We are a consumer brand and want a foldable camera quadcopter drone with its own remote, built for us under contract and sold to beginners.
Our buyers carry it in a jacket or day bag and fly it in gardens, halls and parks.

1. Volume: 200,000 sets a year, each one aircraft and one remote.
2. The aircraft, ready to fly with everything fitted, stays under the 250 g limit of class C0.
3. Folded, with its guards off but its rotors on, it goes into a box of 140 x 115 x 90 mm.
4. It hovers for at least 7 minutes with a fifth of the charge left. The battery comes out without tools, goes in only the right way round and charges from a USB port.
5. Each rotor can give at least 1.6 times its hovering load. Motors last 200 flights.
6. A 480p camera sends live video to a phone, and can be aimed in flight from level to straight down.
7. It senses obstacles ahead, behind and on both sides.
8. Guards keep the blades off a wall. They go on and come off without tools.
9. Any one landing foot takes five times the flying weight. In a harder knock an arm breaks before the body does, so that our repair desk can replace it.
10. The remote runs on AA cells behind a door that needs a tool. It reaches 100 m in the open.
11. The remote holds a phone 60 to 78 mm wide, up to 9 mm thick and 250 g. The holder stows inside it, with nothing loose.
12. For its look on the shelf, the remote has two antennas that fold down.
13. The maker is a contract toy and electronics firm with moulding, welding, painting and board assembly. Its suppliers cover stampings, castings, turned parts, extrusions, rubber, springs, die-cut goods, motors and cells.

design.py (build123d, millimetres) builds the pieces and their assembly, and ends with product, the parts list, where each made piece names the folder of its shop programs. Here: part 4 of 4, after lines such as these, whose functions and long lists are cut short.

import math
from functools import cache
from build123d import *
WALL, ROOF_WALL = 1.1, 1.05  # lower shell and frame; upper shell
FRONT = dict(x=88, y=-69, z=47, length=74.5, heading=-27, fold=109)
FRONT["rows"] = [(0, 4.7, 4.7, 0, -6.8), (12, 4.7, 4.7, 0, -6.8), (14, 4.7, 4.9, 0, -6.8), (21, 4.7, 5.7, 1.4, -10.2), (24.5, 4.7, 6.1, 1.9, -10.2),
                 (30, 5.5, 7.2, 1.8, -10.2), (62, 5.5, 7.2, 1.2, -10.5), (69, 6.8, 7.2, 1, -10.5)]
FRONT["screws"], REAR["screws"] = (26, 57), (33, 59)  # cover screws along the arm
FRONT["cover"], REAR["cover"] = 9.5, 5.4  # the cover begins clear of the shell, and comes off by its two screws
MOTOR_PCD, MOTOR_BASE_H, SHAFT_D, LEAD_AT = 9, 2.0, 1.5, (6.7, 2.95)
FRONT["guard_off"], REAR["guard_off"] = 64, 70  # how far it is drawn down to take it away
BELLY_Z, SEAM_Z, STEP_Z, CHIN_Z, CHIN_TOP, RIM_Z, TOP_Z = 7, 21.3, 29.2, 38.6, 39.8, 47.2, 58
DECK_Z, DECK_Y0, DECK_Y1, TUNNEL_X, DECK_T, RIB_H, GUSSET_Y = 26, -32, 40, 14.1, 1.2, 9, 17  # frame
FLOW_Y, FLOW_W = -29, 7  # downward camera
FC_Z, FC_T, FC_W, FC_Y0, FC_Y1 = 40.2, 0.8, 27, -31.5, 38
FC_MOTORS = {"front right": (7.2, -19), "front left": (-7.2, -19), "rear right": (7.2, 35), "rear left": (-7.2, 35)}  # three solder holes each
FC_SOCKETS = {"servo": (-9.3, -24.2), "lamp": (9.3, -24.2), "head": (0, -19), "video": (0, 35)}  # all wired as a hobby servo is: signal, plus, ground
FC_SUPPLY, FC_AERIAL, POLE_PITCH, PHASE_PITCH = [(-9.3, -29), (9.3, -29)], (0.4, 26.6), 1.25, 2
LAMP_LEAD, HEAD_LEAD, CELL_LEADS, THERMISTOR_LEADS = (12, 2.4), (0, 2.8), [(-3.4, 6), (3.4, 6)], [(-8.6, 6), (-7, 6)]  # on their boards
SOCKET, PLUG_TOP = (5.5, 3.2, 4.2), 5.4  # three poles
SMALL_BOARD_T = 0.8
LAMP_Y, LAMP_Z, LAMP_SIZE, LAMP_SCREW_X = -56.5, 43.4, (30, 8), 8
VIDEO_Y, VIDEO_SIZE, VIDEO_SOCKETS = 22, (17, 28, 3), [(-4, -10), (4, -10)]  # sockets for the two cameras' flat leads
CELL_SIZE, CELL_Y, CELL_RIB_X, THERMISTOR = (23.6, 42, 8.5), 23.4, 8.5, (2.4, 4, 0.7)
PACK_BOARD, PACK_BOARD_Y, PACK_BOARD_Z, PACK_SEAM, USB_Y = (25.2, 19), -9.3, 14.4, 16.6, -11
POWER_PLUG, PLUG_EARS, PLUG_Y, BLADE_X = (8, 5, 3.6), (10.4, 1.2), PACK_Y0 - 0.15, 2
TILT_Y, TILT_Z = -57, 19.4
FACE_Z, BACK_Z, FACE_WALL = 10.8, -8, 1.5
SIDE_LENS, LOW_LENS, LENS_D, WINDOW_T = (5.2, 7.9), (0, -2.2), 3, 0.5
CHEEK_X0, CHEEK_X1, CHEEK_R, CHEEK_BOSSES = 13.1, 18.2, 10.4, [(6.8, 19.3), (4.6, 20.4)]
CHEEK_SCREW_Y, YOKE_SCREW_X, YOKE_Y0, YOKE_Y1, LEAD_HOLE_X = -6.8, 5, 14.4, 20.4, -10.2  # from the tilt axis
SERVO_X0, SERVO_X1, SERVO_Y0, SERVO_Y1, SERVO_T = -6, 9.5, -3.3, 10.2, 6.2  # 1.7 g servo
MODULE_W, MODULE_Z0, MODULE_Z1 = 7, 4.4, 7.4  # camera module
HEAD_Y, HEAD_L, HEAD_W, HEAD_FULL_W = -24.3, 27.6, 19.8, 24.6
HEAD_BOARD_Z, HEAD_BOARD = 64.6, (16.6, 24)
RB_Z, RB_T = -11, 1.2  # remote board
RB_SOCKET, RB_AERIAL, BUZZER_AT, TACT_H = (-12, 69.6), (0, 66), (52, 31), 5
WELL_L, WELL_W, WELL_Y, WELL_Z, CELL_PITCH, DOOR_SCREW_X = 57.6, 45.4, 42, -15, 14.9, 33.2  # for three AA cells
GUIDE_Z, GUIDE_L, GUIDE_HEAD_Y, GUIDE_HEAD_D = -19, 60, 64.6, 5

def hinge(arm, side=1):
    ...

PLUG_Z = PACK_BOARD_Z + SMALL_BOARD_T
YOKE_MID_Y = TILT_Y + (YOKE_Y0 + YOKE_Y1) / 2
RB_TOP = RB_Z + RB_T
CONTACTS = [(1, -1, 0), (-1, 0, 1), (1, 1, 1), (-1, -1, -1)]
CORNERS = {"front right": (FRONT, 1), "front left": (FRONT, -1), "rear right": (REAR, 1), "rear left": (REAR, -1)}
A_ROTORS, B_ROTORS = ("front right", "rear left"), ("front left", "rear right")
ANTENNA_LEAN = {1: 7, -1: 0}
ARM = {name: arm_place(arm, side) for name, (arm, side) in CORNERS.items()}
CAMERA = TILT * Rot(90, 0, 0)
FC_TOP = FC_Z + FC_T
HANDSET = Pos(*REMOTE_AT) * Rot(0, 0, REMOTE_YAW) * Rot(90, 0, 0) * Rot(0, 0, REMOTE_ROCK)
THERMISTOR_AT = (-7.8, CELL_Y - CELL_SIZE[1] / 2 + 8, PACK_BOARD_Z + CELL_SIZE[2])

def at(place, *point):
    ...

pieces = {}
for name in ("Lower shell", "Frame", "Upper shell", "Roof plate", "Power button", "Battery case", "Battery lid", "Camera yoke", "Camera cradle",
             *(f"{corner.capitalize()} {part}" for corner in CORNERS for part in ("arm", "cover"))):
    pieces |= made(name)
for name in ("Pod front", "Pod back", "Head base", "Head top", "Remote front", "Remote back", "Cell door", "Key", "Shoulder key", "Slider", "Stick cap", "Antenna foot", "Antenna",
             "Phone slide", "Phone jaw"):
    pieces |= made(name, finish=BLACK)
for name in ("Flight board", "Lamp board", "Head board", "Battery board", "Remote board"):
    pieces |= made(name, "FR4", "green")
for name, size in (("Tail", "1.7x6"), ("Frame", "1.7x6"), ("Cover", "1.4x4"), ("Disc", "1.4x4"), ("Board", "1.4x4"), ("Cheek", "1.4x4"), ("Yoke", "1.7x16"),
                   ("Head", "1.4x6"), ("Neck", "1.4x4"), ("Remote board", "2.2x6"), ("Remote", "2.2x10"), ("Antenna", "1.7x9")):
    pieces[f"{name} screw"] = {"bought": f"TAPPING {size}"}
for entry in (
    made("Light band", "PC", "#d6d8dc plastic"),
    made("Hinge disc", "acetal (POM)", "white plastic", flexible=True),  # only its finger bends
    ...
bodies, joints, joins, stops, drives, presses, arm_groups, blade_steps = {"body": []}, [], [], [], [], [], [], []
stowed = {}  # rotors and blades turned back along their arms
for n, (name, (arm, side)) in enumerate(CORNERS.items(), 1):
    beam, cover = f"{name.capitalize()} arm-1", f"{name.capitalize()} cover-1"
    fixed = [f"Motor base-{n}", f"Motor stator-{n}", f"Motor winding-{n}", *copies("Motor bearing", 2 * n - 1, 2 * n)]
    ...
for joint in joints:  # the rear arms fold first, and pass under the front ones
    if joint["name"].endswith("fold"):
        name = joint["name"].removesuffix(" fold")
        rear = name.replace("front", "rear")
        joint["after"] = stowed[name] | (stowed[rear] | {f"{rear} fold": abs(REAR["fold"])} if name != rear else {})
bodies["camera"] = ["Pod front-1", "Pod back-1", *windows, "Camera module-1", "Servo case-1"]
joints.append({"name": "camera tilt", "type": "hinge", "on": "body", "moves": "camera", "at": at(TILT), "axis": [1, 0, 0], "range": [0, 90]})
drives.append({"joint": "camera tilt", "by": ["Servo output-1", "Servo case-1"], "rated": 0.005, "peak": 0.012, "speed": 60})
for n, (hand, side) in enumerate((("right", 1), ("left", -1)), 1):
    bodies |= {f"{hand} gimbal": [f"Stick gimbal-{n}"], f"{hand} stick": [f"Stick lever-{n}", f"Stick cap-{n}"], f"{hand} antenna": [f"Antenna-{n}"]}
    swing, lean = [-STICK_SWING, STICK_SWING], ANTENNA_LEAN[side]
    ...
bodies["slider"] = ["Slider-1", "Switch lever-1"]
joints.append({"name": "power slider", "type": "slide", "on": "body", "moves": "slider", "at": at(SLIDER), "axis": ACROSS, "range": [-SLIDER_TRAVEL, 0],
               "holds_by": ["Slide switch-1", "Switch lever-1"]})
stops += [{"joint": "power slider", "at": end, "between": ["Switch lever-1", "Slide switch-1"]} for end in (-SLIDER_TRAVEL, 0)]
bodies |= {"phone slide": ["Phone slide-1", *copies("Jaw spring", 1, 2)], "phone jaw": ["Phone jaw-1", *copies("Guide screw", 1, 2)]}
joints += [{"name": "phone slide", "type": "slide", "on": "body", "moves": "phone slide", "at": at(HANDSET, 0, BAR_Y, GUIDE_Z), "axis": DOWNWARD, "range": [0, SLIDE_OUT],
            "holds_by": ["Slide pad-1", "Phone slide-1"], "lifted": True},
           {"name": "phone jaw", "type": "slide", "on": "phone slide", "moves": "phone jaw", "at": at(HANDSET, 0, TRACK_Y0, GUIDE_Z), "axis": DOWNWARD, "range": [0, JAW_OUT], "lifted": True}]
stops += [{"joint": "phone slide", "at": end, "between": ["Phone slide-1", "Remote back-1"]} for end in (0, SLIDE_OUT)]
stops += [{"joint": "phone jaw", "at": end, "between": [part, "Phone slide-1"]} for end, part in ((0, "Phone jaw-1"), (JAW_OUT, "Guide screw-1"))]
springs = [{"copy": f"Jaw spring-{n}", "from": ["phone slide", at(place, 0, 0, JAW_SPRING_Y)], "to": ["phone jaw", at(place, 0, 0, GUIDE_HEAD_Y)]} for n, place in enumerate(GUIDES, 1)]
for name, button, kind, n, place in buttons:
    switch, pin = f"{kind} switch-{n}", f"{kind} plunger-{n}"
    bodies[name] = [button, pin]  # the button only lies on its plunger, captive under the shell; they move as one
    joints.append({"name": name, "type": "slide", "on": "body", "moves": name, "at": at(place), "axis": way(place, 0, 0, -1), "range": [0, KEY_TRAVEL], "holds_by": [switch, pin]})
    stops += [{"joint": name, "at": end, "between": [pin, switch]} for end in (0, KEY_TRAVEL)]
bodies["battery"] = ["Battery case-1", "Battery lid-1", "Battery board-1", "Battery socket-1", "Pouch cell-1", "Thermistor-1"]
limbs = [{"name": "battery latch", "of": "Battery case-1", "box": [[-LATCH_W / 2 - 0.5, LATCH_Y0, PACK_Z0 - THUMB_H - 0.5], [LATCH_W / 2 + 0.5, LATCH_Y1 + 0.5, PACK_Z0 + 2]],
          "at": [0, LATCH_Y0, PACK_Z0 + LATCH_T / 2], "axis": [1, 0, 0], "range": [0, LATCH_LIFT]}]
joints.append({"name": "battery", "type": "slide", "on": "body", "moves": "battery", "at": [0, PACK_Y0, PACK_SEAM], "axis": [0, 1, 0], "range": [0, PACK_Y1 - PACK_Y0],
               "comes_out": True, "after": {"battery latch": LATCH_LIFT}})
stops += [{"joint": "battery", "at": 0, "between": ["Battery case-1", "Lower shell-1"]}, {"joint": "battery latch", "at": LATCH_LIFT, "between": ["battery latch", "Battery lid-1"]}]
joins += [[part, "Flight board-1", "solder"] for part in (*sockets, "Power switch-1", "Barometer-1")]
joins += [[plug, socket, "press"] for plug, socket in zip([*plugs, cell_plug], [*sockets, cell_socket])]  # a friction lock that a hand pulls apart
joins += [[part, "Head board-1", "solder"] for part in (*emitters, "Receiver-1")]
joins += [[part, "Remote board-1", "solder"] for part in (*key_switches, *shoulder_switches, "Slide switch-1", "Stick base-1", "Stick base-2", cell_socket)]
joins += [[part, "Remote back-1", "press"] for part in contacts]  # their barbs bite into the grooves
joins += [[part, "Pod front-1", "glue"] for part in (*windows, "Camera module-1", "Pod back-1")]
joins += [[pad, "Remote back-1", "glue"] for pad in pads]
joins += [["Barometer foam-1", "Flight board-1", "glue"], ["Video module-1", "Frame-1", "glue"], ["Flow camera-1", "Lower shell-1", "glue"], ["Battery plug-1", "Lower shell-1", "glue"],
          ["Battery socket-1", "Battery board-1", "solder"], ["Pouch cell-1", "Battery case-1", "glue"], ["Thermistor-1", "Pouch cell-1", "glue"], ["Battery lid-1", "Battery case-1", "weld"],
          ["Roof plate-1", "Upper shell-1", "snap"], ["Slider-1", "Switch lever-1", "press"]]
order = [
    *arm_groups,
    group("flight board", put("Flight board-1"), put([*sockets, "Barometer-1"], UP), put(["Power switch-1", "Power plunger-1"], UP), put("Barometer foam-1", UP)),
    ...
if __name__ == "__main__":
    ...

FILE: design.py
    # ------------------------------------------------------------ wiring
    def lead(d, finish, *points):
        """A wire along straight runs between (body, point), rounded at every corner."""
        spots, through = [Vector(p) for _, p in points], []
        ways = [(b - a).normalized() for a, b in zip(spots, spots[1:])]
        note = lambda body, p, u: through.append([body, [round(v, 2) for v in p], [round(v, 3) for v in u]])
        note(points[0][0], spots[0], ways[0])
        for (body, _), p, u, v in zip(points[1:], spots[1:], ways, ways[1:]):
            reach = 3.2 * d * math.tan(math.radians(u.get_angle(v)) / 2)
            note(body, p - u * reach, u)
            if reach > 0.05:
                note(body, p + v * reach, v)
        note(points[-1][0], spots[-1], ways[-1])
        return {"d": d, "finish": finish, "through": through}

    def fixed_lead(d, finish, *points):
        return lead(d, finish, *(("body", p) for p in points))

    def into(socket, height, pole=0):
        """The last two points of a lead that drops into a plug."""
        x, y = FC_SOCKETS[socket]
        return [("body", (x + POLE_PITCH * pole, y, z)) for z in (height, FC_TOP + PLUG_TOP)]

    cables = []
    for name, (arm, side) in CORNERS.items():
        root, end, hy = arm["rows"][0][3], arm["length"] - LEAD_AT[0], hinge(arm)[1]
        for pole, colour in ((-1, "red rubber"), (0, "black rubber"), (1, "yellow rubber")):
            t, level, rise = LEAD_AT[1] + 0.75 * pole, root - 4.2, (0.1 if pole else 0.8, 0.42 * pole)
            run = [(end, t, MOTOR_BASE_H), (end, t, level), (21, t, level), (10, 0.75 * pole, level), (*rise, level)]
            run = [(f"{name} arm", at(ARM[name], s, side * u, z)) for s, u, z in run]
            x, y, _ = at(ARM[name], rise[0], side * rise[1], 0)
            u, v = FC_MOTORS[name][0] + side * pole * PHASE_PITCH, FC_MOTORS[name][1]
            if arm is FRONT:
                loop = [(x, y, 51.7), (u, v - 6, 51.7), (u, v, 51.7)]
            else:
                loop = [(x, y, 29.2 + 0.7 * (pole == 0)), (side * 15, hy + 0.8 * pole, 29.2 + 0.7 * (pole == 0)), (side * 15, hy + 0.8 * pole, 50.4), (u, v, 50.4)]
            run += [("body", p) for p in (*loop, (u, v, FC_TOP))]
            cables.append(lead(0.7, colour, *run))

    duct, pod = -(CHEEK_X0 + CHEEK_X1) / 2, lambda *p: ("camera", at(CAMERA, *p))
    up_the_yoke = lambda dz, dy: [("body", p) for p in ((duct, TILT_Y, TILT_Z + dz), (duct, YOKE_MID_Y + dy, TILT_Z + 2.5 + dz), (LEAD_HOLE_X, YOKE_MID_Y + dy, TILT_Z + 2.5 + dz))]
    module_top = DECK_Z + WALL + 1.7
    cables += [
        lead(0.8, "#c07820 rubber", pod(-2.6, SIDE_LENS[1] - MODULE_W / 2, 5.2), pod(-2.6, 0.5, 5.2), pod(-6.4, 0.5, 4.2), pod(-10.8, 0.5, 0), *up_the_yoke(0.5, 0.5),
             *(("body", p) for p in ((LEAD_HOLE_X, YOKE_MID_Y + 0.5, 36.4), (-7.4, -30, 36.4), (-7.4, -4, 33), (-4, 4, module_top), (-4, VIDEO_Y - 11.7, module_top)))),
        lead(0.8, "brown rubber", pod(SERVO_X0, -0.5, 0), *up_the_yoke(-0.5, -0.5),
             *(("body", p) for p in ((LEAD_HOLE_X, YOKE_MID_Y - 0.5, 37.6), (-11.8, -33.8, 43), (-11.8, -33.8, 49.6))), *into("servo", 49.6)),
        fixed_lead(0.8, "#c07820 rubber", (0, FLOW_Y - 2, BELLY_Z + WALL + 3.4), (0, FLOW_Y - 2, 31.6), (0, -20, 31.6), (4, 4, module_top), (4, VIDEO_Y - 11.7, module_top)),
        fixed_lead(0.8, "white rubber", (0, VIDEO_Y + 12, module_top - 0.7), (0, VIDEO_Y + 12, 33), (0, 40, 35.5), (0, 39.9, 49.6), (0, 34.6, 49.6), (0, 34.6, FC_TOP + PLUG_TOP)),
        fixed_lead(0.6, "white rubber", (*FC_AERIAL, FC_TOP), (*FC_AERIAL, 47), (-6, 20, 48), (-6, 5, 48)),  # radio aerial, with a free end
        fixed_lead(0.6, "grey rubber", (7, VIDEO_Y - 6, module_top - 0.7), (7, VIDEO_Y - 6, 34), (7, -10, 34))]  # video aerial, with a free end
    for pole, colour in ((-1, "white rubber"), (0, "red rubber"), (1, "black rubber")):
        dx, (x, y) = pole * POLE_PITCH, LAMP_LEAD
        to_lamps = [(x + dx, LAMP_Y + y, LAMP_Z + SMALL_BOARD_T), (x + dx, LAMP_Y + y, 47.8), (10.5 + dx, -47, 45.6), (9.3 + dx, -33, 45.6), (9.3 + dx, -29, 49.6)]
        y = HEAD_Y + HEAD_LEAD[1]
        to_head = [(dx, y, HEAD_BOARD_Z), (dx, y, 53.3), (dx, -34, 53.3), (dx, -34, 48.7)]  # the loop lets the head lift 25 mm off the roof, to reach its plug
        cables += [lead(0.7, colour, *(("body", p) for p in to_lamps), *into("lamp", 49.6, pole)), lead(0.7, colour, *(("body", p) for p in to_head), *into("head", 48.7, pole))]
    for (x, y), (u, v), colour in zip(FC_SUPPLY, CELL_LEADS, ("red rubber", "black rubber")):
        blade, back, z, riser, tab = math.copysign(BLADE_X, x), PLUG_Y - POWER_PLUG[1], PLUG_Z + POWER_PLUG[2] / 2, FC_Y0 - 2.4, PACK_BOARD_Z + CELL_SIZE[2] / 2 + 0.5
        cables += [fixed_lead(1.3, colour, (blade, back, z), (blade, riser, z), (blade, riser, 45.8), (x, y, 45.8), (x, y, FC_TOP)),  # up in front of the board, and into it from above
                   lead(1.0, colour, *(("battery", p) for p in ((u, CELL_Y - CELL_SIZE[1] / 2, tab), (u, PACK_BOARD_Y + v, tab), (u, PACK_BOARD_Y + v, PLUG_Z))))]
    for u, v in THERMISTOR_LEADS:
        y, z = THERMISTOR_AT[1] - THERMISTOR[1] / 2, THERMISTOR_AT[2] + THERMISTOR[2] / 2
        cables.append(lead(0.4, "black rubber", *(("battery", p) for p in ((u, y, z), (u, PACK_BOARD_Y + v, z), (u, PACK_BOARD_Y + v, PLUG_Z)))))
    # The remote's cell leads, 100 mm long, loop through the room over the cell well, and let its shells part by 70 mm to reach their plug
    for (side, row, _), colour, loop in zip(CONTACTS[2:], ("red rubber", "black rubber"), ([(33, 69), (-28, 69), (-28, 75.6)], [(-34, 70.6), (6, 76.4), (6, 71)])):
        x, y, end, z = side * (WELL_L / 2 - 0.4), WELL_Y + row * CELL_PITCH, (RB_SOCKET[0] + side * POLE_PITCH, RB_SOCKET[1]), GUIDE_Z - 2 - side
        run = [(x, y, WELL_Z + 2), (loop[0][0], y, WELL_Z + 2), (loop[0][0], y, z), *((*p, z) for p in (*loop, end)), (*end, RB_Z - PLUG_TOP)]
        cables.append(fixed_lead(0.8, colour, *(at(HANDSET, *p) for p in run)))
    cables.append(fixed_lead(0.6, "white rubber", *(at(HANDSET, *p) for p in ((*RB_AERIAL, RB_TOP), (*RB_AERIAL, RB_TOP + 4), (-28, 70, RB_TOP + 4)))))  # the remote's true aerial

    # ------------------------------------------------------------ show
    def spin(turns):
        return {f"{name} rotor": turns * 360 * (-1 if name in A_ROTORS else 1) for name in CORNERS}

    def fold(angle):
        return {f"{name} fold": angle for name in CORNERS}

    packed = {joint: value for corner in stowed.values() for joint, value in corner.items()}
    flung_out = {joint: 0 for joint in packed if "blade" in joint}
    show = [{"move": packed, "seconds": 0.5},
            {"move": fold(45) | {"right antenna": 90 - ANTENNA_LEAN[1], "left antenna": 90 - ANTENNA_LEAN[-1]}, "seconds": 0.9},  # as far as the arms go with their guards on
            {"move": fold(0) | {"right antenna": 0, "left antenna": 0}, "seconds": 0.9},
            {"light": True, "seconds": 0.2},
            {"move": spin(2) | flung_out | {"left stick up": 20}, "seconds": 0.9, "steady": True},
            {"move": spin(7) | {"camera tilt": 90, "right stick across": 20}, "seconds": 1.5, "steady": True},
            {"move": spin(12) | {"camera tilt": 0, "left stick up": 0, "right stick across": 0}, "seconds": 1.5, "steady": True}]

    product = {
        "name": "Folding camera quadcopter with remote",
        "yearly": 200000,
        "pieces": pieces, "bodies": bodies, "joins": joins, "joints": joints, "stops": stops, "limbs": limbs, "springs": springs, "bends": presses, "drives": drives,
        "tools": [{"on": "Pod front-1", "at": at(CAMERA, -SIDE_LENS[0], SIDE_LENS[1], FACE_Z), "payload_kg": 0}],
        "balances": True,
        "beside": ["Remote front-1"],
        # Flight. Each rotor lifts 0.34 N in hover, at 6,800 rpm with 1.5 A in its winding, and 0.65 N at full throttle, at 9,400 rpm and 2.7 A: twice the weight.
        #   The centre of mass lies 4 mm ahead of the rotors' middle, so the front pair carries 53%.
        # Rails. Aircraft: the cell gives 3.7 V, 4.4 A in hover and 11 A at most, through its protection board, the blade plug and two 20 AWG leads to the flight board.
        #   There it passes the main switch, two transistors that the power button turns on, and a shunt; a third one feeds the regulator. Switched off, no bridge and no chip has any voltage.
        #   The processor reads the shunt and ramps the throttles so that the sum stays under 12 A; a controller that loses its rotor's back EMF opens its bridge in 20 ms.
        #   The pack's own cut-off is for short circuits: 18 A at the least, 30 A as a rule.
        #   3.7 V: four three-phase bridges (4 A), each with its own controller and three 28 AWG leads through the hinge to its motor (2.2 A rms in each at most), soldered in;
        #   the servo (0.2 A) and the video module (0.2 A), each by a three-core lead; the lamp board (0.03 A) and the head (0.08 A), each by three wires; all four on 1 A plugs.
        #   The cameras hang on the video module.
        #   3.3 V, 0.1 A, from a regulator: processor, motor controllers, radio, inertial sensor and barometer.
        #   The rotors are commutated by their back EMF, and have no encoders or brakes.
        #   The stop key on the remote makes the processor end its pulses to the four controllers, which then open all their transistors.
        # Remote: three AA cells, 4.5 V, through a plug, the slide switch and a diode to a 3.3 V regulator, 0.05 A: processor, radio, sticks, keys, lamps and buzzer.
        "cables": cables, "order": order, "show": show,
        "spec": {"grams": 117 + 115 + 69, "volts": 3.7},
    }
